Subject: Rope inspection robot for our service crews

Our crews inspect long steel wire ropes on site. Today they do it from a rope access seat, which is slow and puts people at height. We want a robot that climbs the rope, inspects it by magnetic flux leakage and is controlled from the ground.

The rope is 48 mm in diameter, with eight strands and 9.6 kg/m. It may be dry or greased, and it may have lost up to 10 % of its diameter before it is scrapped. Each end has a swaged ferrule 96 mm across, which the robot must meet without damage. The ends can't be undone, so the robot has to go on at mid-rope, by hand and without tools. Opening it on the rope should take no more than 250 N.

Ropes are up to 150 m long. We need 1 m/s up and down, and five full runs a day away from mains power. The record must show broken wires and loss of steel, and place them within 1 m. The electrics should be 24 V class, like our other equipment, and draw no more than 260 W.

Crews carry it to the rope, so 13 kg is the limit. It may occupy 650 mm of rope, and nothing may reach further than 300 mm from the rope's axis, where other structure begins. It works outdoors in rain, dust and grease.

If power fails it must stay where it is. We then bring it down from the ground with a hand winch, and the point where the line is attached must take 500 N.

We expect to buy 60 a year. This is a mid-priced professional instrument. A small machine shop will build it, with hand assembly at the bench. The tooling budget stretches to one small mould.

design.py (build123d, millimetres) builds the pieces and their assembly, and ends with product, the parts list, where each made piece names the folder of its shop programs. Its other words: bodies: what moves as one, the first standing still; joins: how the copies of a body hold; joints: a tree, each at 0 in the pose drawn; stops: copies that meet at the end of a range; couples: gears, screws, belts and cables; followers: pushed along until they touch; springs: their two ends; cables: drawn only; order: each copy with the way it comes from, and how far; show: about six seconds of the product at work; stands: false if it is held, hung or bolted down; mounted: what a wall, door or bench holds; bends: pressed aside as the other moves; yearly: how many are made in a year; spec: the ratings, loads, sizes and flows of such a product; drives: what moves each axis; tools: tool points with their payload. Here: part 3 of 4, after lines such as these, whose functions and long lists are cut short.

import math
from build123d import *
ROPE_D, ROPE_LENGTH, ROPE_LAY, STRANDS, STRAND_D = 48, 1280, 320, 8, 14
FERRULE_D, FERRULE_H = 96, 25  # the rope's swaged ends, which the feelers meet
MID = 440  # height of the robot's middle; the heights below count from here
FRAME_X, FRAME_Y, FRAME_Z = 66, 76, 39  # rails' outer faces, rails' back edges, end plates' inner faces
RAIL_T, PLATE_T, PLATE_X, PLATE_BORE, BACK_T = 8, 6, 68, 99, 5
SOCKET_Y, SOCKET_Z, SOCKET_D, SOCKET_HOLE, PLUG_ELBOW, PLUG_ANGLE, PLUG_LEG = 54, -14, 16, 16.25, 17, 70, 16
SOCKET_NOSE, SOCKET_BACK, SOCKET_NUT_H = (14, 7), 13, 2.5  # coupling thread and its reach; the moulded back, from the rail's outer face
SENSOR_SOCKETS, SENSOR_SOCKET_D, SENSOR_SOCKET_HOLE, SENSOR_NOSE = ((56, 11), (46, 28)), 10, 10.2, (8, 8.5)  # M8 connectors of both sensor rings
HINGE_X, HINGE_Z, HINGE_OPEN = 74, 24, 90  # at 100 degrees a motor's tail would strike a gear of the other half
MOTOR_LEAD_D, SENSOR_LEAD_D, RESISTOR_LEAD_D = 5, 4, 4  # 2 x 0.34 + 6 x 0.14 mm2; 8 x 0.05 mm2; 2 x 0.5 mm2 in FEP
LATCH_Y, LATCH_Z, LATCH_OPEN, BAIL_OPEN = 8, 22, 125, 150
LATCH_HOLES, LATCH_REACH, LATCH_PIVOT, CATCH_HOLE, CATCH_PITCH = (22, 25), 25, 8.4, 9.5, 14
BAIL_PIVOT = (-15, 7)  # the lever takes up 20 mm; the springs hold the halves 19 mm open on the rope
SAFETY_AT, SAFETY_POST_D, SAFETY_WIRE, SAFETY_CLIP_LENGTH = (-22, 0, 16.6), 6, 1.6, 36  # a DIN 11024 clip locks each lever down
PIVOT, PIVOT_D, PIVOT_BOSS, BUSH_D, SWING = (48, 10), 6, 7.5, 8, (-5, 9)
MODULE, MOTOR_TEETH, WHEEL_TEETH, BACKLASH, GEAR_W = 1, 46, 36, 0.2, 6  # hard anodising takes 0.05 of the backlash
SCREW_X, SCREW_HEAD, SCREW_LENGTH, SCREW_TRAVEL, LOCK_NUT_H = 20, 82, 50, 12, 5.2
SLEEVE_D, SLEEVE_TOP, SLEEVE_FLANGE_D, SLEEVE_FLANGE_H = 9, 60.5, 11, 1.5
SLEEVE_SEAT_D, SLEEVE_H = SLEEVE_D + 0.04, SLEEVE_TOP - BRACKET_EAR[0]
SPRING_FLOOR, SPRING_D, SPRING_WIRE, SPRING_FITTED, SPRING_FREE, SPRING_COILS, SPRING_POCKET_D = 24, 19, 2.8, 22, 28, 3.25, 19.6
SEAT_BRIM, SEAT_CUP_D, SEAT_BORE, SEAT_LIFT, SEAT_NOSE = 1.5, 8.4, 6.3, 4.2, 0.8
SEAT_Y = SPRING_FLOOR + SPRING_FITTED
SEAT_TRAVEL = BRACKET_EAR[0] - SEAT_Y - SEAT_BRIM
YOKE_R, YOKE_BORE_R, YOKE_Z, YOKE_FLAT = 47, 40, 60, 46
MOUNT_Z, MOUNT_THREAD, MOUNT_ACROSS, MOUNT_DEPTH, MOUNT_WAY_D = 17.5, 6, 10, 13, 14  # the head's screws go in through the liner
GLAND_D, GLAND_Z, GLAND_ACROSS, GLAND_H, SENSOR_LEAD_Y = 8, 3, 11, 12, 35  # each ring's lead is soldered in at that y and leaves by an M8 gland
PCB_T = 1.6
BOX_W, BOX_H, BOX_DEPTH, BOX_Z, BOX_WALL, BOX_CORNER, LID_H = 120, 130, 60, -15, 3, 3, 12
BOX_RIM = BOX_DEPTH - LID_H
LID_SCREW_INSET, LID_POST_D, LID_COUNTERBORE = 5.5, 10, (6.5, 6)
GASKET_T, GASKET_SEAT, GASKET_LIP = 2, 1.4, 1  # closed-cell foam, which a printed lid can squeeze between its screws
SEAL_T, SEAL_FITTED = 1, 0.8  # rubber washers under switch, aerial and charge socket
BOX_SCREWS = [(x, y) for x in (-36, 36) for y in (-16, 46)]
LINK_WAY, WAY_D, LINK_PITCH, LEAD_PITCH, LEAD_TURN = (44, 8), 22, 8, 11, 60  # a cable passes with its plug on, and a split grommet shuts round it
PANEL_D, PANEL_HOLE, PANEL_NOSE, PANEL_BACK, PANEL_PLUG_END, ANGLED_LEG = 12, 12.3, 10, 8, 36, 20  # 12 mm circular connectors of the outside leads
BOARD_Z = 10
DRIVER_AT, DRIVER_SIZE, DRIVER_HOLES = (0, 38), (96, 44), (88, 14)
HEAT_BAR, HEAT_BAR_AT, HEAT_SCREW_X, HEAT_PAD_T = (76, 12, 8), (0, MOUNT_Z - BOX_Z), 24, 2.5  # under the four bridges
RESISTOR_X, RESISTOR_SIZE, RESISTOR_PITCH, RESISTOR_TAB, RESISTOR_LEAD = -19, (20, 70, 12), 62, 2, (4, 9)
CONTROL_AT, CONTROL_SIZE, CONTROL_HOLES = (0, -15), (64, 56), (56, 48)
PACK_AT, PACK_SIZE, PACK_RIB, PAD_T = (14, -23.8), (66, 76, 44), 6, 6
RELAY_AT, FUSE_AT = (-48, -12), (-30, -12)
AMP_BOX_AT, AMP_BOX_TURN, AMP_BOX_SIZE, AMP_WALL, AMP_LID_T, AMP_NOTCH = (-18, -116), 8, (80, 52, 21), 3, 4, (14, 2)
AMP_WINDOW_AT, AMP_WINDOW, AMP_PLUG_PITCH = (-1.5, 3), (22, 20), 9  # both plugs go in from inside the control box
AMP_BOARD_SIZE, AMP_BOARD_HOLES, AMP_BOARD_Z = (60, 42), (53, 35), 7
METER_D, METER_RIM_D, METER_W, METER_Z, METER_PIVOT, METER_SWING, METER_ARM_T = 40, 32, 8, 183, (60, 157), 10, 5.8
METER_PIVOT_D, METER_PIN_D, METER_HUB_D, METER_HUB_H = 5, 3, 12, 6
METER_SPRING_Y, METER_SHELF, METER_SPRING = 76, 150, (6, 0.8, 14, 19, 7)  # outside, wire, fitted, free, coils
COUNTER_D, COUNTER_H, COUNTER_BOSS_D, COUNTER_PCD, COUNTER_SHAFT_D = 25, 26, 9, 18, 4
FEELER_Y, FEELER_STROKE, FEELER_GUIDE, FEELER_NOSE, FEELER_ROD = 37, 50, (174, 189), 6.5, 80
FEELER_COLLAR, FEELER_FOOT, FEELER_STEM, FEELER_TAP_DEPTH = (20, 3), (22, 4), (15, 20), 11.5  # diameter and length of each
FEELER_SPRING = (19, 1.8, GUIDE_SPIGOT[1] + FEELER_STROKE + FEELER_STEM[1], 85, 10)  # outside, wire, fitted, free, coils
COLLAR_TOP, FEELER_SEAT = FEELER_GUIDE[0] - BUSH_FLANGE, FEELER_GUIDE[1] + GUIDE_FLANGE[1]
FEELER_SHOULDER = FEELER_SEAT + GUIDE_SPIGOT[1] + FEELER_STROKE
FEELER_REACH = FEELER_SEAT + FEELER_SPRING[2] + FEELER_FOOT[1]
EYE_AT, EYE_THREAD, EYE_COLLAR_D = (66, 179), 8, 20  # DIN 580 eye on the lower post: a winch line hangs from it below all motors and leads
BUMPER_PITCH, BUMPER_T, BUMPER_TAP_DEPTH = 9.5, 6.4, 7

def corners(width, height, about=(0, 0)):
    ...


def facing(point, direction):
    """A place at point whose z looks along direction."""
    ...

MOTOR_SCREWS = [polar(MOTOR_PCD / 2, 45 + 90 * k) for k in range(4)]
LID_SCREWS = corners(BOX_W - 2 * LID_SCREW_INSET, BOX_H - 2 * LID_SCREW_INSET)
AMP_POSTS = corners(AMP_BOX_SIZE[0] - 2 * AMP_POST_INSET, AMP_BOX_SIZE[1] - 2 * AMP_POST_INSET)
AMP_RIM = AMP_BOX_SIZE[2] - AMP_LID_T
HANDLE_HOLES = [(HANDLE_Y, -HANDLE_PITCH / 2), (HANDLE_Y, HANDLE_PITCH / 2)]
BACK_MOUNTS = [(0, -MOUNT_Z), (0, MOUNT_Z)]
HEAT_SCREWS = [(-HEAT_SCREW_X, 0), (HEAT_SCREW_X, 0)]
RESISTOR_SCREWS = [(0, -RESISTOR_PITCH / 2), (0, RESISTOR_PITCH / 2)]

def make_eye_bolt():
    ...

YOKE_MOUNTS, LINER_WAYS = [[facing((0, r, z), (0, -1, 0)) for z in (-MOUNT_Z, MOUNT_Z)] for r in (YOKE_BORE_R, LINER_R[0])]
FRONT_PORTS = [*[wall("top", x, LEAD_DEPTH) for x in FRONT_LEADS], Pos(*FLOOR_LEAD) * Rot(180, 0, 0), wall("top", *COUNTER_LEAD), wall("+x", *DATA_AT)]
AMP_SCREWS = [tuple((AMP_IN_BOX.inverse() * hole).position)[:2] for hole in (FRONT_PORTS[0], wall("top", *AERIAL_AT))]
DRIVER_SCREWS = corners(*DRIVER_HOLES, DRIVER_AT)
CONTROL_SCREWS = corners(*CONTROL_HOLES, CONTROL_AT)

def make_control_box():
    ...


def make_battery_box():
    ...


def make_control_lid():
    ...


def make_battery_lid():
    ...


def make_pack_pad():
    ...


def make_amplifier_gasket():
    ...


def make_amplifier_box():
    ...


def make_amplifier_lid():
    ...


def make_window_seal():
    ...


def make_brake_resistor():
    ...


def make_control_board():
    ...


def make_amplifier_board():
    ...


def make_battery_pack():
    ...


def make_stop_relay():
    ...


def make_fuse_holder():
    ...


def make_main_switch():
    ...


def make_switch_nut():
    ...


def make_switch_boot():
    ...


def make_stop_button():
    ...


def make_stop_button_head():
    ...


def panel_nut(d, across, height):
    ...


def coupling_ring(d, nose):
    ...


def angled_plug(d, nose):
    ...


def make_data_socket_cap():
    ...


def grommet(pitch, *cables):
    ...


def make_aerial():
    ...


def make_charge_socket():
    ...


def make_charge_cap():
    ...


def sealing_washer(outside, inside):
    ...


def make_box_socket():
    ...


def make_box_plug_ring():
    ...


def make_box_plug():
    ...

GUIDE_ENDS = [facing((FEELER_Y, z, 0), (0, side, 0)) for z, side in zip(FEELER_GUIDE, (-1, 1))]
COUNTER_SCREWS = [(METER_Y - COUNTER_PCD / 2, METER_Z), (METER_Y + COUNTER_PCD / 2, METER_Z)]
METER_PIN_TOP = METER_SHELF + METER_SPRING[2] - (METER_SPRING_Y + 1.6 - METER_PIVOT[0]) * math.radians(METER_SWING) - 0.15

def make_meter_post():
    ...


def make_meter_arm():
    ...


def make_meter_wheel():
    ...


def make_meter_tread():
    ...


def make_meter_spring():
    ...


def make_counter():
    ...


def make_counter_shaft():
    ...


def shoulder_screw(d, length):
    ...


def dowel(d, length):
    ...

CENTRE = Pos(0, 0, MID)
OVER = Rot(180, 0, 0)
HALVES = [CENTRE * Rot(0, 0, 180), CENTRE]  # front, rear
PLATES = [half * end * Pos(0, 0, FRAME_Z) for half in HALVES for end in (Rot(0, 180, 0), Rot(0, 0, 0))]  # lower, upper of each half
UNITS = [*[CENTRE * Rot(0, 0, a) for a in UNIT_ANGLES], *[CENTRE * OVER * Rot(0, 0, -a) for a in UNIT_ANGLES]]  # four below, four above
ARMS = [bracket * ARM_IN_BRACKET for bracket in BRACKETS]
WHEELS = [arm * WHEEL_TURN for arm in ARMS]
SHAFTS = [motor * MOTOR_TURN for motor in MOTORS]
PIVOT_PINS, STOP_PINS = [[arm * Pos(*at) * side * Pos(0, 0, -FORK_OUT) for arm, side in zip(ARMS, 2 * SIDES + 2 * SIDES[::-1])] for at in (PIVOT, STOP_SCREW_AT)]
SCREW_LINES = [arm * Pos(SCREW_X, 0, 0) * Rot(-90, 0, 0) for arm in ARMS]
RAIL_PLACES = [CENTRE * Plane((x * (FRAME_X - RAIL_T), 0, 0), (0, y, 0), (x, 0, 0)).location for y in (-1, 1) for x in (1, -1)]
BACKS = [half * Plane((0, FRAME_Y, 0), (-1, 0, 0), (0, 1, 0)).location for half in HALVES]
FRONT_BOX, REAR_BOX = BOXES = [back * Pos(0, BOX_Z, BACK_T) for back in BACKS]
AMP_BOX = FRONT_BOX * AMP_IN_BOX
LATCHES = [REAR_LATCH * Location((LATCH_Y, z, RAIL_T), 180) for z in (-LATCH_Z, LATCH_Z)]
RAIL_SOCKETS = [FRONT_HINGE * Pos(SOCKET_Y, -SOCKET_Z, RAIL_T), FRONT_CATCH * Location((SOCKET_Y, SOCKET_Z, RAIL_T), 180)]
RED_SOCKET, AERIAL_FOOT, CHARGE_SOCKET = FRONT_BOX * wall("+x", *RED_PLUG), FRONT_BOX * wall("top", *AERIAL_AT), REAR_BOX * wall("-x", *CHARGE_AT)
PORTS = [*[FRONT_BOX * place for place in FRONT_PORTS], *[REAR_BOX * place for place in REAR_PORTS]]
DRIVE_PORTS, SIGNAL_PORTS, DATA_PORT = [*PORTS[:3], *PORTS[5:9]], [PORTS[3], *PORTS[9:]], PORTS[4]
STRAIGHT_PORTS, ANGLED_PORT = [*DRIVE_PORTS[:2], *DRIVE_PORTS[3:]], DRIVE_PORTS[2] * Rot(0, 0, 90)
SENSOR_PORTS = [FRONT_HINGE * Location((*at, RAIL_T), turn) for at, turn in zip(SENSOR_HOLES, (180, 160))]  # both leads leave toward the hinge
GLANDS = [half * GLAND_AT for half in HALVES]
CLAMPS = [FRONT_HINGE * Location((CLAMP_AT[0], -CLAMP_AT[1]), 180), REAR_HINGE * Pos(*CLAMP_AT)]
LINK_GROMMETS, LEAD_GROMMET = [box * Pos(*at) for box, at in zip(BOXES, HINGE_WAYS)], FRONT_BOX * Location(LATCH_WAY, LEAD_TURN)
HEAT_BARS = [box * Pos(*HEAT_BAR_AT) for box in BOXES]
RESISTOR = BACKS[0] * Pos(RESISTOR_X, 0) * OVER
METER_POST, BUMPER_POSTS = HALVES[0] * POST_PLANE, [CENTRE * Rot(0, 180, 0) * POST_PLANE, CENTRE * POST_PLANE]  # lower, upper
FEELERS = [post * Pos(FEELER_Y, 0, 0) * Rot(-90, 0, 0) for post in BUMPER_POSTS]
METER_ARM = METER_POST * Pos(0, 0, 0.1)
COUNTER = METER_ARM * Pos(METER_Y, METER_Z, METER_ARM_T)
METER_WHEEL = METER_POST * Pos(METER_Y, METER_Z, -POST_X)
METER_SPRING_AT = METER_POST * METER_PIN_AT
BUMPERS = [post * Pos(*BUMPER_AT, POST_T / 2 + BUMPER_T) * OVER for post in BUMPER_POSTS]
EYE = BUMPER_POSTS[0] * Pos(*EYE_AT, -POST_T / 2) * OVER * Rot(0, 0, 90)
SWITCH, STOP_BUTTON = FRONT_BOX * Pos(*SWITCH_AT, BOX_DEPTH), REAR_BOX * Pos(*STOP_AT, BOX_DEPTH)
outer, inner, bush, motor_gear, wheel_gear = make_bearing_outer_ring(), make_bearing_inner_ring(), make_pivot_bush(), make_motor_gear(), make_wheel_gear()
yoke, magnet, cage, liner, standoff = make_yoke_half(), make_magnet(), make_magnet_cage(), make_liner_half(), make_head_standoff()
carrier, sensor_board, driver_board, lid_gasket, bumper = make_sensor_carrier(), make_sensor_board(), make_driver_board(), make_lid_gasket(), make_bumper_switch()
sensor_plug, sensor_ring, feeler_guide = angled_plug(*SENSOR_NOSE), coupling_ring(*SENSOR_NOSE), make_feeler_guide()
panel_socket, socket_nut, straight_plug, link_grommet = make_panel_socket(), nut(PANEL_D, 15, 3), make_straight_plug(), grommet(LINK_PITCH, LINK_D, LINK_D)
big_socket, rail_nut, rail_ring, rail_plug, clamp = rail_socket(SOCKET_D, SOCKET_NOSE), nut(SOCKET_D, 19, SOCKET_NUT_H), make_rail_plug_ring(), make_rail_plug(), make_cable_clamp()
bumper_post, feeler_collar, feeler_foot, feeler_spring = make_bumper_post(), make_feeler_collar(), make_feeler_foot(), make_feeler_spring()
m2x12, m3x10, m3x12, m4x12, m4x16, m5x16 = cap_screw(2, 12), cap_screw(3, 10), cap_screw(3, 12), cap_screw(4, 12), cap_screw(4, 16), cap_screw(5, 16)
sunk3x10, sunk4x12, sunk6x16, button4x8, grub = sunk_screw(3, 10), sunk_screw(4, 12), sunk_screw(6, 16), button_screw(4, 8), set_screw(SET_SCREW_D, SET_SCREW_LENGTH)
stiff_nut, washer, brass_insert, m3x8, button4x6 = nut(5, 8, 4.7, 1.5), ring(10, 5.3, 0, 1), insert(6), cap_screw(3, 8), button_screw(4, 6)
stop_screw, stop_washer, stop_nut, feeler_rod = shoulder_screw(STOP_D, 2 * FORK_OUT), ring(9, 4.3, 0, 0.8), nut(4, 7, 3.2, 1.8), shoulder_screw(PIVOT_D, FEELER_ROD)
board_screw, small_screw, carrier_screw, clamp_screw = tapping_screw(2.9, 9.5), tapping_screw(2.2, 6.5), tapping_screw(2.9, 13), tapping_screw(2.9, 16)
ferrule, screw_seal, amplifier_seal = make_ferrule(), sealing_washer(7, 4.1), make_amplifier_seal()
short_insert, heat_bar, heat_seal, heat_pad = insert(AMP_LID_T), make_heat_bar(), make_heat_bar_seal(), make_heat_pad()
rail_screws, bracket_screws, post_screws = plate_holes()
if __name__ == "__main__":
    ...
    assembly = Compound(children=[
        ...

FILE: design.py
        *[p * facing((0, YOKE_FLAT, z), (0, 1, 0)) * standoff for p in HALVES for z in (-MOUNT_Z, MOUNT_Z)],  # Head standoff
        *[p * Pos(*at, BACK_T) * sunk6x16 for p in BACKS for at in BACK_MOUNTS],  # Mount screw
        *[p * at * sunk6x16 for p in HALVES for at in YOKE_MOUNTS],  # Head screw
        RESISTOR * make_brake_resistor(),  # Brake resistor-1
        *[RESISTOR * Pos(*at, RESISTOR_TAB) * button4x6 for at in RESISTOR_SCREWS],  # Resistor screw
        FRONT_BOX * make_control_box(),  # Control box-1
        REAR_BOX * make_battery_box(),  # Battery box-1
        *[p * Pos(*at, BOX_WALL) * screw_seal for p in BOXES for at in BOX_SCREWS],  # Box screw seal
        *[p * Pos(*at, BOX_WALL + SEAL_T) * button4x8 for p in BOXES for at in BOX_SCREWS],  # Box screw
        FRONT_BOX * Pos(0, 0, BOX_RIM) * make_control_lid(),  # Control lid-1
        REAR_BOX * Pos(0, 0, BOX_RIM) * make_battery_lid(),  # Battery lid-1
        *[p * Pos(0, 0, BOX_RIM - GASKET_SEAT) * lid_gasket for p in BOXES],  # Lid gasket
        *[p * Pos(*at, BOX_DEPTH - LID_COUNTERBORE[1]) * m3x12 for p in BOXES for at in LID_SCREWS],  # Lid screw
        *[p * Pos(*at, BOX_RIM - GASKET_SEAT) * brass_insert for p in BOXES for at in LID_SCREWS],  # Insert
        *[AMP_BOX * Pos(*at, AMP_RIM - GASKET_SEAT) * brass_insert for at in AMP_POSTS],  # Insert
        *[AMP_BOX * Pos(*at, AMP_BOX_SIZE[2]) * short_insert for at in AMP_SCREWS],  # Short insert
        AMP_BOX * make_amplifier_box(),  # Amplifier box-1
        AMP_BOX * Pos(0, 0, AMP_RIM) * make_amplifier_lid(),  # Amplifier lid-1
        AMP_BOX * Pos(0, 0, AMP_RIM - GASKET_SEAT) * make_amplifier_gasket(),  # Amplifier gasket-1
        *[AMP_BOX * Pos(*at, AMP_BOX_SIZE[2] - GASKET_SEAT) * amplifier_seal for at in AMP_SCREWS],  # Amplifier seal
        AMP_BOX * Pos(*AMP_WINDOW_AT, AMP_BOX_SIZE[2] - GASKET_SEAT) * make_window_seal(),  # Window seal-1
        AMP_BOX * Pos(0, 0, AMP_BOARD_Z) * make_amplifier_board(),  # Amplifier board-1
        *[AMP_BOX * Pos(*at, AMP_BOARD_Z + PCB_T) * small_screw for at in corners(*AMP_BOARD_HOLES)],  # Amplifier board screw
        *[AMP_BOX * Pos(*at, AMP_BOX_SIZE[2]) * sunk3x10 for at in AMP_POSTS],  # Amplifier lid screw
        *[AMP_BOX * Pos(*at, AMP_BOX_SIZE[2] + BOX_WALL) * m3x8 for at in AMP_SCREWS],  # Amplifier box screw
        *[p * Pos(*DRIVER_AT, BOARD_Z) * driver_board for p in BOXES],  # Driver board
        *[p * heat_bar for p in HEAT_BARS],  # Heat bar
        *[p * Pos(*at, HEAT_BAR[2]) * sunk4x12 for p in HEAT_BARS for at in HEAT_SCREWS],  # Heat bar screw
        *[p * Pos(0, 0, GASKET_SEAT - GASKET_T) * heat_seal for p in HEAT_BARS],  # Heat bar seal
        *[p * Pos(0, 0, HEAT_BAR[2]) * heat_pad for p in HEAT_BARS],  # Heat pad
        FRONT_BOX * Pos(*CONTROL_AT, BOARD_Z) * make_control_board(),  # Control board-1
        *[p * Pos(*at, BOARD_Z + PCB_T) * board_screw for p in BOXES for at in DRIVER_SCREWS],  # Board screw
        *[FRONT_BOX * Pos(*at, BOARD_Z + PCB_T) * board_screw for at in CONTROL_SCREWS],  # Board screw
        *[REAR_BOX * Pos(*at, BOARD_Z + 2) * board_screw for at in (RELAY_AT, FUSE_AT)],  # Board screw
        REAR_BOX * Pos(*PACK_AT, BOX_WALL + PACK_RIB) * make_battery_pack(),  # Battery pack-1
        REAR_BOX * Pos(*PACK_AT, BOX_DEPTH - BOX_WALL - PAD_T) * make_pack_pad(),  # Pack pad-1
        REAR_BOX * Pos(*RELAY_AT, BOARD_Z) * make_stop_relay(),  # Stop relay-1
        REAR_BOX * Pos(*FUSE_AT, BOARD_Z) * make_fuse_holder(),  # Fuse holder-1
        SWITCH * make_main_switch(),  # Main switch-1
        SWITCH * sealing_washer(15.5, 12),  # Switch seal-1
        SWITCH * make_switch_nut(),  # Switch nut-1
        SWITCH * make_switch_boot(),  # Switch boot-1
        STOP_BUTTON * make_stop_button(),  # Stop button-1
        STOP_BUTTON * make_stop_button_head(),  # Stop button head-1
        STOP_BUTTON * panel_nut(16, 19, 4),  # Stop button nut-1
        AERIAL_FOOT * make_aerial(),  # Aerial-1
        AERIAL_FOOT * sealing_washer(9.6, 6.35),  # Aerial seal-1
        AERIAL_FOOT * panel_nut(6.35, 8, 2),  # Aerial nut-1
        CHARGE_SOCKET * make_charge_socket(),  # Charge socket-1
        CHARGE_SOCKET * sealing_washer(11, 8),  # Charge socket seal-1
        CHARGE_SOCKET * panel_nut(8, 11, 2),  # Charge socket nut-1
        CHARGE_SOCKET * make_charge_cap(),  # Charge socket cap-1
        *[p * panel_socket for p in DRIVE_PORTS],  # Drive socket
        *[p * panel_socket for p in SIGNAL_PORTS],  # Signal socket
        DATA_PORT * panel_socket,  # Data socket-1
        *[p * socket_nut for p in PORTS],  # Socket nut
        *[p * straight_plug for p in STRAIGHT_PORTS],  # Drive plug
        ANGLED_PORT * angled_plug(PANEL_D, PANEL_NOSE),  # Angled drive plug-1
        ANGLED_PORT * coupling_ring(PANEL_D, PANEL_NOSE),  # Angled drive plug ring-1
        *[p * straight_plug for p in SIGNAL_PORTS],  # Signal plug
        DATA_PORT * make_data_socket_cap(),  # Data socket cap-1
        *[p * link_grommet for p in LINK_GROMMETS],  # Link grommet
        LEAD_GROMMET * grommet(LEAD_PITCH, RESISTOR_LEAD_D, MOTOR_LEAD_D),  # Lead grommet-1
        RED_SOCKET * make_box_socket(),  # Box socket-1
        RED_SOCKET * panel_nut(16, 19, 4),  # Box socket nut-1
        RED_SOCKET * make_box_plug(),  # Box plug-1
        RED_SOCKET * make_box_plug_ring(),  # Box plug ring-1
        RAIL_SOCKETS[0] * big_socket,  # Head socket-1
        RAIL_SOCKETS[0] * rail_plug,  # Head plug-1
        RAIL_SOCKETS[0] * rail_ring,  # Head plug ring-1
        RAIL_SOCKETS[1] * big_socket,  # Motor socket-1
        RAIL_SOCKETS[1] * rail_plug,  # Motor plug-1
        RAIL_SOCKETS[1] * rail_ring,  # Motor plug ring-1
        *[p * rail_nut for p in RAIL_SOCKETS],  # Rail socket nut
        METER_POST * make_meter_post(),  # Meter post-1
        *[p * bumper_post for p in BUMPER_POSTS],  # Bumper post
        *[p * Pos(*at) * OVER * m4x12 for p in PLATES[1:] for at in post_screws],  # Post screw
        METER_ARM * make_meter_arm(),  # Meter arm-1
        METER_POST * Pos(*METER_PIVOT) * shoulder_screw(METER_PIVOT_D, 6),  # Meter pivot-1
        METER_SPRING_AT * make_meter_spring(),  # Meter spring-1
        METER_SPRING_AT * Pos(0, 0, METER_PIN_TOP - METER_SHELF - 20) * dowel(METER_PIN_D, 20),  # Meter pin-1
        COUNTER * make_counter(),  # Distance encoder-1
        COUNTER * make_counter_shaft(),  # Distance encoder shaft-1
        *[METER_ARM * Pos(*at) * OVER * sunk3x10 for at in COUNTER_SCREWS],  # Encoder screw
        METER_WHEEL * make_meter_wheel(),  # Meter wheel-1
        METER_WHEEL * Pos(0, 0, -METER_W / 2) * make_meter_tread(),  # Meter tread-1
        *[p * bumper for p in BUMPERS],  # Bumper switch
        *[p * Pos(side * BUMPER_PITCH / 2, 0) * OVER * m2x12 for p in BUMPERS for side in (-1, 1)],  # Bumper screw
        *[p * GUIDE_ENDS[0] * bush for p in BUMPER_POSTS],  # Feeler bush
        *[p * GUIDE_ENDS[1] * feeler_guide for p in BUMPER_POSTS],  # Feeler guide

        *[p * Pos(0, 0, FEELER_SHOULDER) * OVER * feeler_rod for p in FEELERS],  # Feeler rod
        *[p * Pos(0, 0, COLLAR_TOP - FEELER_COLLAR[1]) * feeler_collar for p in FEELERS],  # Feeler collar
        *[p * Pos(0, 0, FEELER_SEAT) * feeler_spring for p in FEELERS],  # Feeler spring
        *[p * Pos(0, 0, FEELER_SHOULDER) * feeler_foot for p in FEELERS],  # Feeler foot
        EYE * make_eye_bolt(),  # Recovery eye-1
    ])


# ---------------------------------------------------------------- product

def spot(place, x=0, y=0, z=0):
    return [round(v, 3) for v in (place * Pos(x, y, z)).position]


def way(place, x=0, y=0, z=1):
    return [round(v, 5) for v in ((place * Pos(x, y, z)).position - place.position).normalized()]


def copies(name, *numbers):
    return [f"{name}-{n}" for n in numbers]


def run(name, each, k):
    """The copies that belong to the k-th owner (from 1), where every owner has so many."""
    return copies(name, *range(each * (k - 1) + 1, each * k + 1))


def put(names, place=None, x=0, y=0, z=1, travel=30):
    names = [names] if isinstance(names, str) else names
    return {"put": names} if place is None else {"put": names, "from": way(place, x, y, z), "travel": travel}


def thread(male, d, pitch, start, end):
    return {"male": male, "d": d, "pitch": pitch, "from": list(start), "to": list(end)}


def axial(male, d, pitch, z0, z1):
    return [thread(male, d, pitch, (0, 0, z0), (0, 0, z1))]


def made(material, finish, **more):
    return {"material": material, "finish": finish, **more}


def bought(name, material, finish, grams, threads=None):
    return {"bought": name, "material": material, "finish": finish, "grams": grams, **({"threads": threads} if threads else {})}


def standard(name, finish="stainless steel"):
    return {"bought": name, "finish": finish}


ALUMINIUM, PALE, BLACK, DARK_STEEL = "aluminium 6061-T6", "#e6e6e2 paint", "black plastic", "blackened steel"
GEARMOTOR = "planetary gear motor 32 mm, 24 V 27 W, 16:1, 390 rpm, 0.58 N m, with spring-applied brake 0.05 N m, 12 V 2 W, and encoder"
BEARING, LATCH = "flanged ball bearing F698-2RS 8 x 19 x 6", "over-centre latch 75 x 34, take-up 20 mm, with wire bail, side ears and safety post, stainless, 750 N"
TOGGLE, STOP = "toggle switch M12, on-off, 10 A, with nut and sealing boot", "sealed emergency stop, 16 mm bush, 28 mm deep, twist release, 1 NC, 24 V 3 A"
AERIAL, JACK = "stub aerial 868 MHz, bulkhead mount", "DC panel socket 5.5 x 2.1, 5 A, with cap"
DATA_SOCKET, SENSOR_PLUG = "sealed USB panel socket 12 mm, rear mount, IP67, with screw cap", "sealed circular cable plug M8, angled, 8 pins, keyed, field-wireable, IP67"
ANGLED_PLUG, BUSH = "sealed circular cable plug 12 mm, angled, 8 pins, 3 A, keyed, IP67", "flanged plain bush 6 x 8 x 6, flange 12, plastic"
BOX_SOCKET, BOX_PLUG = "sealed circular panel socket 16 mm, 14 pins, keyed", "sealed circular cable plug 16 mm, 14 pins, keyed"
HEAD_PLUG, MOTOR_PLUG = "sealed circular plug M16, angled, 14 pins, keyed, IP67", "sealed circular plug M16, angled, 8 pins, 5 A, keyed, IP67"
ROPE, ROPE_GRAMS, FERRULE_GRAMS = "steel wire rope 48 mm, 8 strands, right-hand lay, with swaged ends", 12270, 370
COUNTER_NAME = "incremental encoder 25 mm, 500 pulses, 3 to 5 V, ball bearings"
PANEL_THREAD, PLUG_THREAD = axial(True, PANEL_D, 0.75, -BOX_WALL, PANEL_NOSE), axial(False, PANEL_D, 0.75, PANEL_NOSE - 5.5, PANEL_NOSE)
RAIL_SOCKET_THREADS, SENSOR_SOCKET_THREADS = [axial(True, d, pitch, -4, SOCKET_NUT_H + 0.3) + axial(True, across, 1, SOCKET_NUT_H + 0.3, reach)
                                              for d, pitch, (across, reach) in ((SOCKET_D, 1, SOCKET_NOSE), (SENSOR_SOCKET_D, 0.75, SENSOR_NOSE))]

pieces = {
    "Rope": bought(ROPE, "steel", "#8c8c90 steel", ROPE_GRAMS),
    "Ferrule": bought(ROPE, "aluminium", "aluminium", FERRULE_GRAMS),
    "End plate": made(ALUMINIUM, "aluminium"),
    "Front hinge rail": made(ALUMINIUM, "aluminium"),
    "Rear hinge rail": made(ALUMINIUM, "aluminium"),
    "Catch rail": made(ALUMINIUM, "aluminium"),
    "Latch rail": made(ALUMINIUM, "aluminium"),
    "Back plate": made("aluminium 5052-H32", "aluminium"),
    "Cable clamp": made("ASA", BLACK),
    "Hinge leaf": made("stainless steel 303", "stainless steel"),
    "Pivot bracket": made(ALUMINIUM, "aluminium"),
    "Wheel arm": made(ALUMINIUM, "#77777c aluminium"),
    "Screw sleeve": made("free-cutting steel 11SMnPb30", DARK_STEEL, threads=axial(False, 6, 1, -SLEEVE_FLANGE_H, SLEEVE_H)),
    "Spring seat": made("brass C360", "brass"),
    "Preload spring": made("spring steel", DARK_STEEL),
    "Axle": made("stainless steel 303", "stainless steel"),
    "Axle spacer": made(ALUMINIUM, "aluminium"),
    "Wheel hub": made(ALUMINIUM, "aluminium"),
    "Tyre": made("TPU", "#a5121f rubber"),
    "Wheel gear": made(ALUMINIUM, "#e2e2e4 aluminium"),
    "Motor gear": made(ALUMINIUM, "#e2e2e4 aluminium"),
    "Yoke half": made("mild steel S235", "nickel"),
    "Magnet cage": made("ASA", BLACK),
    "Liner half": made("acetal (POM)", BLACK),
    "Sensor carrier": made("ASA", BLACK),
    "Sensor board": made("FR4", "green plastic"),
    "Driver board": made("FR4", "green plastic"),
    "Control board": made("FR4", "green plastic"),
    "Amplifier board": made("FR4", "green plastic"),
    "Control box": made("ASA", PALE),
    "Control lid": made("ASA", PALE),
    "Battery box": made("ASA", PALE),
    "Battery lid": made("ASA", PALE),
    "Amplifier box": made("ASA", "#e0d8cc paint"),
    "Amplifier lid": made("ASA", "#e0d8cc paint"),
    "Lid gasket": made("foam", "black foam"),
    "Amplifier gasket": made("foam", "black foam"),
    "Amplifier seal": made("foam", "black foam"),
    "Window seal": made("foam", "black foam"),
    "Heat bar": made(ALUMINIUM, "aluminium"),
    "Heat bar seal": made("foam", "black foam"),
    "Pack pad": made("foam", "dark grey foam"),
    "Meter post": made(ALUMINIUM, "aluminium"),
    "Bumper post": made(ALUMINIUM, "black anodised aluminium"),
    "Feeler collar": made(ALUMINIUM, "black anodised aluminium"),
    "Feeler foot": made(ALUMINIUM, "black anodised aluminium"),
    "Feeler guide": made("acetal (POM)", BLACK),
    "Feeler spring": made("spring steel", DARK_STEEL),
    "Meter arm": made(ALUMINIUM, "aluminium"),
    "Meter wheel": made(ALUMINIUM, "aluminium"),
    "Meter tread": made("rubber NBR", "black rubber"),
    "Meter spring": made("stainless steel 304", "stainless steel"),
    "Gearhead flange": bought(GEARMOTOR, "aluminium", "aluminium", 14, [thread(False, 3, 0.5, (x, y, 0), (x, y, -6)) for x, y in MOTOR_SCREWS]),
    "Gearhead": bought(GEARMOTOR, "steel", DARK_STEEL, 100),
    "Motor flange": bought(GEARMOTOR, "aluminium", "aluminium", 4),
    "Motor": bought(GEARMOTOR, "steel", "black paint", 135),
    "Motor brake": bought(GEARMOTOR, "steel", "black paint", 35),
    "Motor encoder": bought(GEARMOTOR, "aluminium", "aluminium", 6),
    "Gearmotor shaft": bought(GEARMOTOR, "steel", "steel", 6),
    "Bearing outer ring": bought(BEARING, "bearing steel", "steel", 5.5),
    "Bearing inner ring": bought(BEARING, "bearing steel", "steel", 2.5),
    **{name: bought(BUSH, "filled pa6 with solid lubricant", "dark grey plastic", 0.3) for name in ("Pivot bush", "Feeler bush")},
    "Pivot screw": bought("shoulder screw 6 x 40, M5, ISO 7379, 12.9", "alloy steel 12.9", DARK_STEEL, 12.6, axial(True, 5, 0.8, 0, -9.5)),
    "Stop screw": bought("shoulder screw 5 x 40, M4, 12.9", "alloy steel 12.9", DARK_STEEL, 8.7, axial(True, 4, 0.7, 0, -8)),
    "Feeler rod": bought("shoulder screw 6 x 80, M5, stainless A2", "stainless steel", "stainless steel", 21.4, axial(True, 5, 0.8, 0, -9.5)),
    "Hinge pin": bought("shoulder screw 6 x 20, M5, ISO 7379, 12.9", "alloy steel 12.9", DARK_STEEL, 8.2, axial(True, 5, 0.8, 0, -9.5)),
    "Meter pivot": bought("shoulder screw 5 x 6, M4, 12.9", "alloy steel 12.9", DARK_STEEL, 3.4, axial(True, 4, 0.7, 0, -8)),
    "Key": bought("parallel key DIN6885 A 2 x 2 x 16, steel C45", "steel C45", "steel", 0.5),
    "Circlip": {**bought("shaft circlip DIN 471 8 x 0.8, groove 7.6 x 0.9", "spring steel", DARK_STEEL, 0.2), "flexible": True},
    "Handle": bought("bridge handle 64 mm, M5 inserts", "PA6-GF30", "#22222c plastic", 28, [thread(False, 5, 0.8, (0, y, 0), (12, y, 0)) for _, y in HANDLE_HOLES]),
    "Long cable tie": {**bought("cable tie 200 x 3.6, 180 N, weather-resistant PA66", "pa6", BLACK, 0.7), "flexible": True},
    "Short cable tie": {**bought("cable tie 140 x 3.6, 180 N, weather-resistant PA66", "pa6", BLACK, 0.5), "flexible": True},
    "Latch base": bought(LATCH, "stainless steel", "stainless steel", 12.9),
    "Latch lever": bought(LATCH, "stainless steel", "stainless steel", 12.1),
    "Latch bail": bought(LATCH, "stainless steel", "stainless steel", 5.7),
    "Catch plate": bought("catch plate for toggle latch 75, 25 wide, stainless, 750 N", "stainless steel", "stainless steel", 4.6),
    "Safety clip": {**bought("R-clip 1.6 mm, for 6 to 8 mm pin, DIN11024, stainless A2", "stainless spring steel", "stainless steel", 1.1), "flexible": True},
    "Recovery eye": bought("eye bolt DIN580 M8, 140 kg, stainless A2", "stainless steel", "stainless steel", 47, axial(True, EYE_THREAD, 1.25, 0, -13)),
    **{f"{pole} magnet": bought(f"neodymium arc magnet N42, R41 x R32 x 24, 40 degrees, {pole.lower()} pole inside", "neodymium", "nickel", 41) for pole in ("North", "South")},
    "Head standoff": bought("female-female hexagon standoff M6 x 30, 10 across flats, aluminium", "aluminium", "aluminium", 5.4,
                            [thread(False, MOUNT_THREAD, 1, (0, 0, z), (0, 0, z + inward * MOUNT_DEPTH)) for z, inward in ((0, 1), (FRAME_Y - YOKE_FLAT, -1))]),
    "Potting": bought("two-part polyurethane potting compound, soft", "polyurethane rubber", "black rubber", 7),
    "Sensor gland": bought("cable gland M8 x 1.25 for cable 3 to 5 mm, 11 across flats, IP68, brass", "brass", "nickel", 6, axial(True, GLAND_D, 1.25, 0, -5)),
    "Sensor socket": bought("sealed circular panel socket M8, rear mount, 8 pins, keyed, with moulded-on lead, IP67", "brass", "nickel", 7, SENSOR_SOCKET_THREADS),
    "Sensor socket nut": bought("panel nut M10 x 0.75, 12 across flats, brass", "brass", "nickel", 1, axial(False, SENSOR_SOCKET_D, 0.75, 0, SOCKET_NUT_H)),
    "Sensor plug": bought(SENSOR_PLUG, "pa6", BLACK, 2.5),
    "Sensor plug ring": bought(SENSOR_PLUG, "brass", "nickel", 3, axial(False, SENSOR_NOSE[0], 1, SENSOR_NOSE[1] - 5.5, SENSOR_NOSE[1])),
    "Brake resistor": bought("aluminium-clad power resistor 4.7 ohm, 60 W on a heat sink, with lead, IP65", "aluminium", "aluminium", 35),
    "Battery pack": bought("lithium-ion pack 6S 21700, 22 V 5 Ah 25 A, with protection board and thermistor", "lithium cells", "blue plastic", 450),
    "Stop relay": bought("micro relay 24 V, 25 A, with fixing tab", "plastic", BLACK, 20),
    "Fuse holder": bought("four-way mini blade fuse holder with fuses 20 A, 3 A and 2 A and a blade diode 6 A, 32 V, with fixing tab", "plastic", BLACK, 12),
    "Main switch": bought(TOGGLE, "thermoset plastic", BLACK, 24, axial(True, 12, 1, -BOX_WALL, 12 - BOX_WALL)),
    "Switch nut": bought(TOGGLE, "brass", "nickel", 3, axial(False, 12, 1, SEAL_FITTED, 5)),
    "Switch seal": bought(TOGGLE, "rubber EPDM", "black rubber", 0.1),
    "Switch boot": bought(TOGGLE, "silicone", "black rubber", 2, axial(False, 12, 1, 5, 9)),
    "Stop button": bought(STOP, "pa6", BLACK, 10, axial(True, 16, 1, 0, -10)),
    "Stop button head": bought(STOP, "pa6", "red plastic", 6),
    "Stop button nut": bought(STOP, "pa6", "grey plastic", 1.5, axial(False, 16, 1, -BOX_WALL, -BOX_WALL - 4)),
    "Aerial": bought(AERIAL, "plastic", BLACK, 8, axial(True, 6.35, 0.7, 0, -9)),
    "Aerial seal": bought(AERIAL, "rubber EPDM", "black rubber", 0.05),
    "Aerial nut": bought(AERIAL, "brass", "brass", 0.5, axial(False, 6.35, 0.7, -BOX_WALL, -BOX_WALL - 2)),
    "Charge socket": bought(JACK, "brass", "nickel", 4, axial(True, 8, 0.75, 0, -10)),
    "Charge socket seal": bought(JACK, "rubber EPDM", "black rubber", 0.05),
    "Charge socket cap": bought(JACK, "silicone", "black rubber", 0.4),
    "Charge socket nut": bought(JACK, "brass", "nickel", 1, axial(False, 8, 0.75, -BOX_WALL, -BOX_WALL - 2)),
    "Drive socket": bought("sealed circular panel socket 12 mm, rear mount, 8 pins, 3 A, keyed, IP67", "pa6", BLACK, 4, PANEL_THREAD),
    "Signal socket": bought("sealed circular panel socket 12 mm, rear mount, 4 pins, keyed, IP67", "pa6", BLACK, 4, PANEL_THREAD),
    "Data socket": bought(DATA_SOCKET, "pa6", BLACK, 4, PANEL_THREAD),
    "Data socket cap": bought(DATA_SOCKET, "pa6", BLACK, 0.9, PLUG_THREAD),
    "Socket nut": bought("panel nut M12 x 0.75, 15 across flats, nylon", "pa6", BLACK, 0.3, axial(False, PANEL_D, 0.75, 0, 3)),
    "Drive plug": bought("sealed circular cable plug 12 mm, 8 pins, 3 A, keyed, IP67", "pa6", BLACK, 6, PLUG_THREAD),
    "Signal plug": bought("sealed circular cable plug 12 mm, 4 pins, keyed, IP67", "pa6", BLACK, 6, PLUG_THREAD),
    "Angled drive plug": bought(ANGLED_PLUG, "pa6", BLACK, 6),
    "Angled drive plug ring": bought(ANGLED_PLUG, "pa6", BLACK, 0.7, PLUG_THREAD),
    "Box screw seal": bought("bonded seal M4, 4.1 x 7 x 1, nitrile", "stainless steel", "stainless steel", 0.15),
    "Heat pad": bought("soft thermal gap pad 76 x 12 x 2.5, 3 W/m K, adhesive on one side", "silicone", "grey rubber", 6),
    "Link grommet": bought("split sealing grommet IP65 for two cables, 6 and 6, hole 22, wall 3, EPDM", "rubber", "black rubber", 2.9),
    "Lead grommet": bought("split sealing grommet IP65 for two cables, 5 and 4, hole 22, wall 3, EPDM", "rubber", "black rubber", 2.9),
    "Box socket": bought(BOX_SOCKET, "pa6", "grey plastic", 9, axial(True, 16, 1, 0, -12) + axial(True, 16, 1, 12, 20)),
    "Box socket nut": bought(BOX_SOCKET, "pa6", "grey plastic", 1.5, axial(False, 16, 1, -BOX_WALL, -BOX_WALL - 4)),
    "Box plug": bought(BOX_PLUG, "pa6", "#d8d4d0 plastic", 10),
    "Box plug ring": bought(BOX_PLUG, "pa6", "#c81e1e plastic", 3, axial(False, 16, 1, 12.5, 20)),
    "Head socket": bought("sealed circular panel socket M16, rear mount, 14 pins, keyed, with moulded-on leads, IP67", "brass", "nickel", 12, RAIL_SOCKET_THREADS),
    "Head plug": bought(HEAD_PLUG, "zinc", "nickel", 16),
    "Head plug ring": bought(HEAD_PLUG, "brass", "nickel", 6, axial(False, 14, 1, 3, 7)),
    "Motor socket": bought("sealed circular panel socket M16, rear mount, 8 pins, 5 A, keyed, with moulded-on lead, IP67", "brass", "nickel", 12, RAIL_SOCKET_THREADS),
    "Rail socket nut": bought("panel nut M16 x 1, 19 across flats, brass", "brass", "nickel", 2.3, axial(False, SOCKET_D, 1, 0, SOCKET_NUT_H)),
    "Motor plug": bought(MOTOR_PLUG, "zinc", "nickel", 16),
    "Motor plug ring": bought(MOTOR_PLUG, "pa6", "#2f7a66 plastic", 2, axial(False, 14, 1, 3, 7)),
    "Distance encoder": bought(COUNTER_NAME, "aluminium", "black paint", 32, [thread(False, 3, 0.5, (x, 0, 0), (x, 0, 6)) for x in (-COUNTER_PCD / 2, COUNTER_PCD / 2)]),
    "Distance encoder shaft": bought(COUNTER_NAME, "stainless steel", "stainless steel", 3),
    "Bumper switch": bought("sealed subminiature microswitch with lever and lead, 20 x 10, 3 A", "plastic", BLACK, 3),
    "Preload screw": standard(f"ISO4017 M6x{SCREW_LENGTH}", DARK_STEEL),
    "Lock nut": standard("ISO4032 M6", DARK_STEEL),
    "Meter pin": bought("hardened dowel pin 3 m6 x 20, steel, ISO 8734", "hardened steel, 60 HRC", "ground steel", 1.1),
    "Set screw": standard("ISO4026 M4x5", DARK_STEEL),
    "Meter set screw": standard("ISO4026 M3x4", DARK_STEEL),
    "Insert": standard("INSERT M3x6", "brass"),
    "Short insert": standard("INSERT M3x4", "brass"),
    "Lid screw": standard("ISO4762 M3x12", DARK_STEEL),
    "Post screw": standard("ISO4762 M4x12", DARK_STEEL),  # class 12.9
    **{name: standard(size) for size, names in {
        "ISO4762 M2x12": ["Bumper screw"], "ISO4762 M3x8": ["Amplifier box screw"], "ISO4762 M3x10": ["Motor screw", "Liner screw"],
        "ISO4762 M4x12": ["Bracket screw"], "ISO4762 M4x16": ["Hinge screw"], "ISO4762 M5x16": ["Handle screw"], "ISO7380 M4x8": ["Latch screw", "Box screw"],
        "ISO10642 M3x10": ["Amplifier lid screw", "Encoder screw"], "ISO10642 M4x12": ["Rail screw", "Back plate screw", "Heat bar screw"],
        "ISO7040 M5": ["Hinge nut", "Pivot nut"], "ISO7089 M5": ["Hinge washer", "Pivot washer"],
        "ISO10511 M4": ["Stop nut"], "ISO7089 M4": ["Stop washer"], "ISO7380 M4x6": ["Resistor screw"],
        "ISO10642 M6x16": ["Mount screw", "Head screw"], "TAPPING 2.2x6.5": ["Amplifier board screw"],
        "TAPPING 2.9x9.5": ["Board screw"], "TAPPING 2.9x13": ["Carrier screw"], "TAPPING 2.9x16": ["Clamp screw"]}.items() for name in names},
}
for name, piece in pieces.items():
    if "bought" not in piece:
        piece["folder"] = name.lower().replace(" ", "_")

HALF_NAMES = ("front half", "rear half")
HALF_OF_UNIT = [int(way(unit, 1, 0, 0)[1] > 0) for unit in UNITS]
UNITS_OF_PLATE = ((1, 2), (5, 6), (3, 4), (7, 8))
GEARMOTOR_CASE = ("Gearhead flange", "Gearhead", "Motor flange", "Motor", "Motor brake", "Motor encoder")
SCREWED_HOME, BACKED_OFF = -SEAT_LIFT * 360, SCREW_TRAVEL * 360  # no stop ends the way out: 16 turns further the screw leaves its sleeve
# Each spring presses with 270 N and each wheel with 195 N. Against 113 N of weight the wheels hold 545 N at a friction of 0.3, and 157 N at 0.1.
# For a greased rope each preload screw goes in 2 turns more, with 3.1 mm of wheel lift left: 210 N at 0.1, 146 N at 0.07, 165 N where the rope is 10 % thinner.
# The wheels follow the rope 3.4 mm inward, down to 40.2 mm: a rope 10 % thinner and 1.5 mm off the treads.
# Together they pull 160 N rated and 280 N at the current limit, against the weight and 47 N of rolling drag (62 N on a greased rope).
# The brakes hold 230 N; each slips at 29 N, before its tyre skids (42 N on a dry rope) and within its motor's 35 N.
# The head is rigid in the frame and doesn't touch the rope: its magnets pull off centre with 52 N/mm, and the wheels centre it with 90 N/mm.
# Opened, a half lies on its wheels' stops 5 mm off centre and clings with 220 N at most, which both hands take at the handles.
WHEEL_RATED, WHEEL_PEAK, WHEEL_SPEED = 0.43, 0.75, 2670  # N m and degrees a second: 1 m/s on the rope

TRAVEL = (FERRULE_H + FEELER_REACH - FEELER_STROKE - MID, ROPE_LENGTH - FERRULE_H - FEELER_REACH + FEELER_STROKE - MID)

bodies = {"rope": ["Rope-1", "Ferrule-1", "Ferrule-2"], "front half": [], "rear half": []}
joins, stops, couples, followers, springs, drives, order = [], [], [], [], [], [], []
joints = [
    {"name": "travel", "type": "slide", "on": "rope", "moves": "front half", "at": spot(CENTRE), "axis": [0, 0, 1], "range": list(TRAVEL),
     "holds_by": ["Tyre-1", "Rope-1"]},
    {"name": "frame hinge", "type": "hinge", "on": "front half", "moves": "rear half", "at": spot(CENTRE, HINGE_X), "axis": [0, 0, -1], "range": [0, HINGE_OPEN],
     "after": {"latch 1": LATCH_OPEN, "latch 2": LATCH_OPEN, "bail 1": BAIL_OPEN, "bail 2": BAIL_OPEN}, "holds_by": ["Latch bail-1", "Catch plate-1"]},
]
stops.append({"joint": "frame hinge", "at": HINGE_OPEN, "between": ["Hinge leaf-1", "Hinge leaf-3"]})
stops += [{"joint": "travel", "at": end, "between": [f"Feeler foot-{k}", f"Ferrule-{k}"]} for k, end in enumerate(TRAVEL, 1)]

for k, (arm_at, wheel_at, shaft_at, line, side) in enumerate(zip(ARMS, WHEELS, SHAFTS, SCREW_LINES, HALF_OF_UNIT), 1):
    half, case = HALF_NAMES[side], [f"{name}-{k}" for name in GEARMOTOR_CASE]
    outers, inners, bushes = (run(name, 2, k) for name in ("Bearing outer ring", "Bearing inner ring", "Pivot bush"))
    bodies[half] += [f"Pivot bracket-{k}", f"Screw sleeve-{k}", *bushes, *run("Bracket screw", 2, k)]
    bodies[f"arm {k}"] = [f"Wheel arm-{k}", *[f"{place} {name}-{k}" for place in ("Pivot", "Stop") for name in ("screw", "washer", "nut")],
                          *outers, *case, *run("Motor screw", 4, k)]
    bodies[f"wheel {k}"] = [f"{name}-{k}" for name in ("Axle", "Key", "Wheel hub", "Tyre", "Axle spacer", "Circlip", "Wheel gear", "Set screw")] + inners
    bodies[f"gearmotor shaft {k}"] = [f"Gearmotor shaft-{k}", f"Motor gear-{k}", f"Set screw-{k + 8}"]
    bodies[f"preload screw {k}"], bodies[f"lock nut {k}"] = [f"Preload screw-{k}"], [f"Lock nut-{k}"]
    bodies[f"spring seat {k}"] = [f"Spring seat-{k}", f"Preload spring-{k}"]
    joins += [[name, f"Pivot bracket-{k}", "press"] for name in (f"Screw sleeve-{k}", *bushes)]
    joins += [[name, f"Wheel arm-{k}", "press"] for name in outers]
    joins += [[f"Tyre-{k}", f"Wheel hub-{k}", "overmould"], [f"Circlip-{k}", f"Axle-{k}", "snap"]]
    joints += [
        {"name": f"preload {k}", "type": "screw", "on": half, "moves": f"preload screw {k}", "at": spot(line, z=SLEEVE_TOP), "axis": way(line), "pitch": 1,
         "range": [SCREWED_HOME, BACKED_OFF], "after": {f"lock {k}": 360 - SCREWED_HOME}, "holds_by": [f"Lock nut-{k}", f"Screw sleeve-{k}"]},
        {"name": f"lock {k}", "type": "screw", "on": f"preload screw {k}", "moves": f"lock nut {k}", "at": spot(line, z=SLEEVE_TOP), "axis": way(line), "pitch": 1,
         "range": [0, (SCREW_HEAD - SLEEVE_TOP - LOCK_NUT_H) * 360]},
        {"name": f"seat {k}", "type": "slide", "on": half, "moves": f"spring seat {k}", "at": spot(line, z=SEAT_Y), "axis": way(line),
         "range": [-SEAT_LIFT, SEAT_TRAVEL]},
        {"name": f"arm {k}", "type": "hinge", "on": half, "moves": f"arm {k}", "at": spot(arm_at, *PIVOT), "axis": way(arm_at, z=-1), "range": list(SWING),
         "after": {f"preload {k}": BACKED_OFF}},
        {"name": f"wheel {k}", "type": "hinge", "on": f"arm {k}", "moves": f"wheel {k}", "at": spot(wheel_at), "axis": way(wheel_at)},
        {"name": f"gearmotor {k}", "type": "hinge", "on": f"arm {k}", "moves": f"gearmotor shaft {k}", "at": spot(shaft_at), "axis": way(shaft_at)},
    ]
    stops += [{"joint": f"arm {k}", "at": end, "between": [f"Stop screw-{k}", f"Pivot bracket-{k}"]} for end in SWING]
    stops.append({"joint": f"seat {k}", "at": -SEAT_LIFT, "between": [f"Spring seat-{k}", f"Wheel arm-{k}"]})
    followers.append({"joint": f"seat {k}", "between": [f"Spring seat-{k}", f"Preload screw-{k}"], "toward": 1})
    springs.append({"copy": f"Preload spring-{k}", "from": [f"arm {k}", spot(line, z=SPRING_FLOOR)], "to": [f"spring seat {k}", spot(line, z=SEAT_Y)]})
    couples += [{"follows": f"wheel {k}", "drive": "travel", "between": [f"Tyre-{k}", "Rope-1"], "friction": True},
                {"follows": f"gearmotor {k}", "drive": f"wheel {k}", "ratio": -WHEEL_TEETH / MOTOR_TEETH, "between": [f"Motor gear-{k}", f"Wheel gear-{k}"]}]
    drives.append({"joint": f"wheel {k}", "by": [f"Gearhead flange-{k}", f"Gearmotor shaft-{k}"],
                   "rated": WHEEL_RATED, "peak": WHEEL_PEAK, "speed": WHEEL_SPEED, "brake": True})
    order += [
        {"group": f"wheel {k}", "steps": [put(f"Wheel hub-{k}"), put(f"Tyre-{k}", wheel_at)]},
        {"group": f"axle {k}", "steps": [put(f"Axle-{k}"), put(f"Key-{k}", wheel_at, 1, 0, 0, 5)]},
        {"group": f"drive unit {k}", "steps": [
            put(f"Wheel arm-{k}"), put(f"@wheel {k}", arm_at, -1, -2, 0, 45), put(f"@axle {k}", arm_at, travel=55), put(f"Axle spacer-{k}", arm_at, z=-1, travel=15),
            put([outers[0], inners[0]], arm_at, z=-1, travel=12), put([outers[1], inners[1]], arm_at, travel=22), put(f"Circlip-{k}", arm_at, z=-1, travel=5),
            put([*case, f"Gearmotor shaft-{k}"], arm_at, z=-1, travel=65), put(run("Motor screw", 4, k), arm_at, travel=12),
            put(f"Wheel gear-{k}", arm_at, travel=15), put(f"Set screw-{k}", wheel_at, 1, 0, 0, 8),
            put(f"Motor gear-{k}", arm_at, travel=15), put(f"Set screw-{k + 8}", shaft_at, 1, 0, 0, 8),
            put(f"Preload spring-{k}", line, travel=10), put(f"Spring seat-{k}", line, travel=18)]},
        {"group": f"bracket {k}", "steps": [put(f"Pivot bracket-{k}"), put(bushes[0], arm_at, z=-1, travel=8), put(bushes[1], arm_at, travel=8),
                                            put(f"Screw sleeve-{k}", line, z=-1, travel=15)]},
        {"group": f"preload screw {k}", "steps": [put(f"Preload screw-{k}"), put(f"Lock nut-{k}", line, z=-1, travel=42)]},
    ]

for k, latch in enumerate(LATCHES, 1):
    bodies[f"latch lever {k}"], bodies[f"latch bail {k}"], bodies[f"safety clip {k}"] = [f"Latch lever-{k}"], [f"Latch bail-{k}"], [f"Safety clip-{k}"]
    joints += [
        {"name": f"safety clip {k}", "type": "slide", "on": "rear half", "moves": f"safety clip {k}", "at": spot(latch, *SAFETY_AT), "axis": way(latch, 1, 0, 0),
         "range": [0, SAFETY_CLIP_LENGTH], "loose": True},
        {"name": f"latch {k}", "type": "hinge", "on": "rear half", "moves": f"latch lever {k}", "at": spot(latch, z=LATCH_PIVOT), "axis": way(latch, 0, 1, 0),
         "range": [0, LATCH_OPEN], "holds_by": [f"Latch bail-{k}", f"Catch plate-{k}"]},
        {"name": f"bail {k}", "type": "hinge", "on": f"latch lever {k}", "moves": f"latch bail {k}", "at": spot(latch, BAIL_PIVOT[0], 0, BAIL_PIVOT[1]),
         "axis": way(latch, 0, -1, 0), "range": [0, BAIL_OPEN]},
    ]
    followers.append({"joint": f"bail {k}", "between": [f"Latch bail-{k}", f"Catch plate-{k}", "Catch rail-1", *run("Latch screw", 2, 3 - k)], "pushed": True})

bodies["meter arm"] = ["Meter arm-1", "Distance encoder-1", *copies("Encoder screw", 1, 2)]
bodies["meter wheel"] = ["Meter wheel-1", "Meter tread-1", "Distance encoder shaft-1", "Meter set screw-1"]
joints += [  # off the rope the meter arm swings 6 degrees further in, until its heel meets the post
    {"name": "meter arm", "type": "hinge", "on": "front half", "moves": "meter arm", "at": spot(METER_ARM, *METER_PIVOT), "axis": [1, 0, 0], "range": [0, METER_SWING]},
    {"name": "meter wheel", "type": "hinge", "on": "meter arm", "moves": "meter wheel", "at": spot(METER_WHEEL), "axis": [1, 0, 0]},
]
stops.append({"joint": "meter arm", "at": METER_SWING, "between": ["Meter arm-1", "Meter pin-1"]})
springs.append({"copy": "Meter spring-1", "from": ["front half", spot(METER_SPRING_AT)], "to": ["meter arm", spot(METER_SPRING_AT, z=METER_SPRING[2])]})
couples.append({"follows": "meter wheel", "drive": "travel", "between": ["Meter tread-1", "Rope-1"], "friction": True})

for k, (post, line) in enumerate(zip(BUMPER_POSTS, FEELERS), 1):
    rod, collar, foot, inner_bush, guide = [f"Feeler {name}-{k}" for name in ("rod", "collar", "foot", "bush", "guide")]
    bodies[f"feeler {k}"] = [rod, collar, foot, f"Feeler spring-{k}"]
    bodies["rear half"] += [f"Bumper post-{k}", inner_bush, guide, f"Bumper switch-{k}", *run("Bumper screw", 2, k), *run("Post screw", 2, k + 1)]
    joins += [[collar, rod, "glue"], *[[name, f"Bumper post-{k}", "press"] for name in (inner_bush, guide)]]
    joints.append({"name": f"feeler {k}", "type": "slide", "on": "rear half", "moves": f"feeler {k}", "at": spot(line, z=FEELER_SEAT), "axis": way(line),
                   "range": [-FEELER_STROKE, 0]})
    stops += [{"joint": f"feeler {k}", "at": 0, "between": [collar, inner_bush]}, {"joint": f"feeler {k}", "at": -FEELER_STROKE, "between": [foot, guide]}]
    followers.append({"joint": f"feeler {k}", "between": [foot, f"Ferrule-{k}"], "toward": 1})
    springs.append({"copy": f"Feeler spring-{k}", "from": [f"feeler {k}", spot(line, z=FEELER_SEAT + FEELER_SPRING[2])], "to": ["rear half", spot(line, z=FEELER_SEAT)]})
    order += [
        {"group": f"feeler rod {k}", "steps": [put(rod), put(collar, line, travel=92)]},
        {"group": f"bumper {k}", "steps": [
            put(f"Bumper post-{k}"), put(inner_bush, line, z=-1, travel=8), put(guide, line, travel=8), put(f"@feeler rod {k}", line, z=-1, travel=90),
            put(f"Feeler spring-{k}", line, travel=70), put(foot, line, travel=22),
            put(f"Bumper switch-{k}", post, travel=15), put(run("Bumper screw", 2, k), post, travel=14)]},
    ]


def from_inside(name, nut_name, place, travel=15):
    return [put(name, place, z=-1, travel=travel), put(nut_name, place, travel=12)]


RAIL_NAMES = ("Front hinge rail-1", "Catch rail-1", "Rear hinge rail-1", "Latch rail-1")
# The clamps are slackened again to lay the link cables in from the side, with the frame open
FRONT_CLAMP, REAR_CLAMP = [[put(f"Cable clamp-{k}", at, z=-1, travel=10), put(run("Clamp screw", 2, k), at, travel=18)] for k, at in enumerate(CLAMPS, 1)]
SENSOR_FITTINGS = [step for k, port in enumerate(SENSOR_PORTS, 1) for step in from_inside(f"Sensor socket-{k}", f"Sensor socket nut-{k}", port, 18)]
RAIL_FITTINGS = (from_inside("Head socket-1", "Rail socket nut-1", RAIL_SOCKETS[0], 17) + SENSOR_FITTINGS + FRONT_CLAMP,
                 from_inside("Motor socket-1", "Rail socket nut-2", RAIL_SOCKETS[1], 17), REAR_CLAMP, [])
for k, (name, place, fittings) in enumerate(zip(RAIL_NAMES, RAIL_PLACES, RAIL_FITTINGS), 1):
    order.append({"group": f"rail {k}", "steps": [put(name), *fittings, put(f"Handle-{k}", place), put(run("Handle screw", 2, k), place, z=-1, travel=20)]})


def fit_post(name, plate):
    return [put(name, PLATES[plate - 1], travel=110), put(run("Post screw", 2, plate - 1), PLATES[plate - 1], z=-1, travel=15)]


def fit_plate(k):
    """An end plate's screws, and its two drive units."""
    steps = [put(run("Rail screw", 4, k), PLATES[k - 1], travel=14)]
    for n in UNITS_OF_PLATE[k - 1][::-1]:  # a unit leaves from under its bracket's ear first, and then outward past the post
        arm_at = ARMS[n - 1]
        steps.append({"put": [f"@drive unit {n}"], "path": [[round(b - a, 2) for a, b in zip(spot(arm_at), spot(arm_at, *move))] for move in ((-16, 0.6), (-60, 60))]})
        for name, pin in (("Pivot", PIVOT_PINS[n - 1]), ("Stop", STOP_PINS[n - 1])):
            steps += [put(f"{name} screw-{n}", pin, travel=52), put(f"{name} washer-{n}", pin, z=-1, travel=11), put(f"{name} nut-{n}", pin, z=-1, travel=10)]
        steps.append(put(f"@preload screw {n}", SCREW_LINES[n - 1], travel=32))
    return steps


# A post's screws go in before the opposite end plate covers them: the lower post is fitted to its loose plate, the upper ones while the frame is open below.
for k, (place, units) in enumerate(zip(PLATES, UNITS_OF_PLATE), 1):
    order.append({"group": f"end plate {k}", "steps": [
        put(f"End plate-{k}"), *[put(f"@bracket {n}", place, travel=10) for n in units],
        put([screw for n in units for screw in run("Bracket screw", 2, n)], place, z=-1, travel=15), *(fit_post("@bumper 1", k) if k == 3 else [])]})

for k, (half, place, back) in enumerate(zip(HALF_NAMES, HALVES, BACKS), 1):
    magnets, cages, liner_screws = run("North magnet", 4, k) + run("South magnet", 4, k), run("Magnet cage", 2, k), run("Liner screw", 4, k)
    carrier, card, gland, resin = [f"{name}-{k}" for name in ("Sensor carrier", "Sensor board", "Sensor gland", "Potting")]
    lower, upper = 2 * k - 1, 2 * k
    if half == "front half":
        post = [*fit_post("Meter post-1", upper), put("Meter pin-1", place, travel=12)]
        extras = [put("Brake resistor-1", RESISTOR, travel=20), put(run("Resistor screw", 2, 1), RESISTOR, travel=10)]
    else:
        post, extras = fit_post("@bumper 2", upper), [put("Recovery eye-1", EYE, travel=15)]
    bodies[half] += [*run("End plate", 2, k), *RAIL_NAMES[2 * k - 2:2 * k], *run("Rail screw", 8, k), f"Back plate-{k}", *run("Back plate screw", 4, k),
                     *run("Handle", 2, k), *run("Handle screw", 4, k), *run("Hinge leaf", 2, k), *run("Hinge screw", 4, k), *run("Latch screw", 4, k),
                     f"Cable clamp-{k}", *run("Clamp screw", 2, k), f"Yoke half-{k}", *magnets, *cages, f"Liner half-{k}", *liner_screws,
                     carrier, card, gland, resin, f"Carrier screw-{k}", *run("Head standoff", 2, k), *run("Mount screw", 2, k), *run("Head screw", 2, k),
                     *run("Box screw seal", 4, k), *run("Box screw", 4, k), f"Lid gasket-{k}", *run("Lid screw", 4, k), *run("Insert", 4, k),
                     f"Driver board-{k}", f"Heat bar-{k}", *run("Heat bar screw", 2, k), f"Heat bar seal-{k}", f"Heat pad-{k}", *run("Board screw", 4, k), f"Link grommet-{k}"]
    joins += [[name, f"Yoke half-{k}", "glue"] for name in (*cages, *magnets)]  # a wicking adhesive is run in once they are all in place
    joins += [[card, carrier, "glue"], [resin, carrier, "glue"], [f"Heat pad-{k}", f"Heat bar-{k}", "glue"]]
    joins.append([f"Heat bar-{k}", f"Back plate-{k}", "glue"])  # bedded in heat-conducting sealant, which shuts the screw holes under it
    order += [
        {"group": f"sensor ring {k}", "steps": [put(carrier), put(card, place, travel=12), {"put": [resin], "in_place": "poured"}]},
        {"group": f"head {k}", "steps": [
            put(f"Yoke half-{k}"), put(f"@sensor ring {k}", place, 0, -1, 0, 55), put(f"Carrier screw-{k}", place, 0, 1, 0, 15),
            put(cages[0], place, z=-1), put(cages[1], place), put(magnets[:4], place, z=-1), put(magnets[4:], place),
            put(f"Liner half-{k}", place, 0, -1, 0, 50), put(liner_screws[:2], place, z=-1, travel=12), put(liner_screws[2:], place, travel=12),
            put(gland, GLANDS[k - 1], travel=8)]},
        {"group": f"back plate {k}", "steps": [put(f"Back plate-{k}"), put(run("Head standoff", 2, k), back, z=-1, travel=10), put(run("Mount screw", 2, k), back, travel=18)]},
        {"group": half, "steps": [
            put(f"@end plate {upper}"), put([f"@rail {lower}", f"@rail {upper}"], place, z=-1, travel=20), *fit_plate(upper), *post,
            put(f"@end plate {lower}", place, z=-1, travel=20), *fit_plate(lower),
            put(f"@back plate {k}", back, travel=40), put(run("Back plate screw", 4, k), back, travel=14), *extras,
            # With the frame open and its plug off, a half of the head comes out by these two screws.
            put(f"@head {k}", place, 0, -1, 0, 80), put(run("Head screw", 2, k), place, 0, -1, 0, 30),
            put(f"Heat bar-{k}", back, travel=10), put(run("Heat bar screw", 2, k), back, travel=14)]},
    ]

PORT_SOCKETS = [*copies("Drive socket", 1, 2, 3), "Signal socket-1", "Data socket-1", *copies("Drive socket", 4, 5, 6, 7), *copies("Signal socket", 2, 3)]
PORT_PLUGS = [["Drive plug-1"], ["Drive plug-2"], ["Angled drive plug-1", "Angled drive plug ring-1"], ["Signal plug-1"], ["Data socket cap-1"],
              *[[name] for name in (*copies("Drive plug", 3, 4, 5, 6), *copies("Signal plug", 2, 3))]]
for k, (socket, plug) in enumerate(zip(PORT_SOCKETS, PORT_PLUGS)):
    bodies[HALF_NAMES[k >= len(FRONT_PORTS)]] += [socket, f"Socket nut-{k + 1}", *plug]
FRONT_FITTINGS = ["Control box-1", "Control lid-1", "Control board-1", *copies("Board screw", 9, 10, 11, 12), "Amplifier box-1", "Amplifier lid-1", "Amplifier board-1",
                  "Amplifier gasket-1", *run("Amplifier seal", 2, 1), "Window seal-1", *run("Amplifier board screw", 4, 1), *run("Amplifier lid screw", 4, 1),
                  *run("Amplifier box screw", 2, 1), *run("Insert", 4, 3), *run("Short insert", 2, 1), *run("Catch plate", 2, 1), *run("Hinge pin", 2, 1),
                  *run("Hinge washer", 2, 1), *run("Hinge nut", 2, 1), *run("Rail socket nut", 2, 1), *run("Resistor screw", 2, 1), *run("Post screw", 2, 1),
                  *[f"Sensor {name}-{k}" for name in ("socket", "socket nut", "plug", "plug ring") for k in (1, 2)],
                  *[f"{name}-1" for name in ("Main switch", "Switch seal", "Switch nut", "Switch boot", "Aerial", "Aerial seal", "Aerial nut", "Box socket",
                                             "Box socket nut", "Box plug", "Box plug ring", "Head socket", "Head plug", "Head plug ring", "Motor socket",
                                             "Motor plug", "Motor plug ring", "Lead grommet", "Brake resistor", "Meter post", "Meter pivot", "Meter spring", "Meter pin")]]
REAR_FITTINGS = [*copies("Board screw", 13, 14), *run("Latch base", 2, 1),
                 *[f"{name}-1" for name in ("Battery box", "Battery lid", "Battery pack", "Pack pad", "Stop relay", "Fuse holder", "Stop button", "Stop button head",
                                            "Stop button nut", "Charge socket", "Charge socket seal", "Charge socket nut", "Charge socket cap", "Recovery eye")]]
bodies["front half"] += FRONT_FITTINGS
bodies["rear half"] += REAR_FITTINGS
joins += [[name, owner, "press"] for k, owner in enumerate(("Control box-1", "Battery box-1", "Amplifier box-1"), 1) for name in run("Insert", 4, k)]
joins += [[name, "Amplifier lid-1", "press"] for name in run("Short insert", 2, 1)]
joins += [["Link grommet-1", "Control box-1", "snap"], ["Lead grommet-1", "Control box-1", "snap"], ["Link grommet-2", "Battery box-1", "snap"]]
joins += [["Pack pad-1", "Battery lid-1", "glue"], ["Meter tread-1", "Meter wheel-1", "glue"], ["Meter pin-1", "Meter post-1", "press"]]
joins += [["Charge socket cap-1", "Charge socket-1", "press"]]
bodies["arm 8"].append("Long cable tie-1")
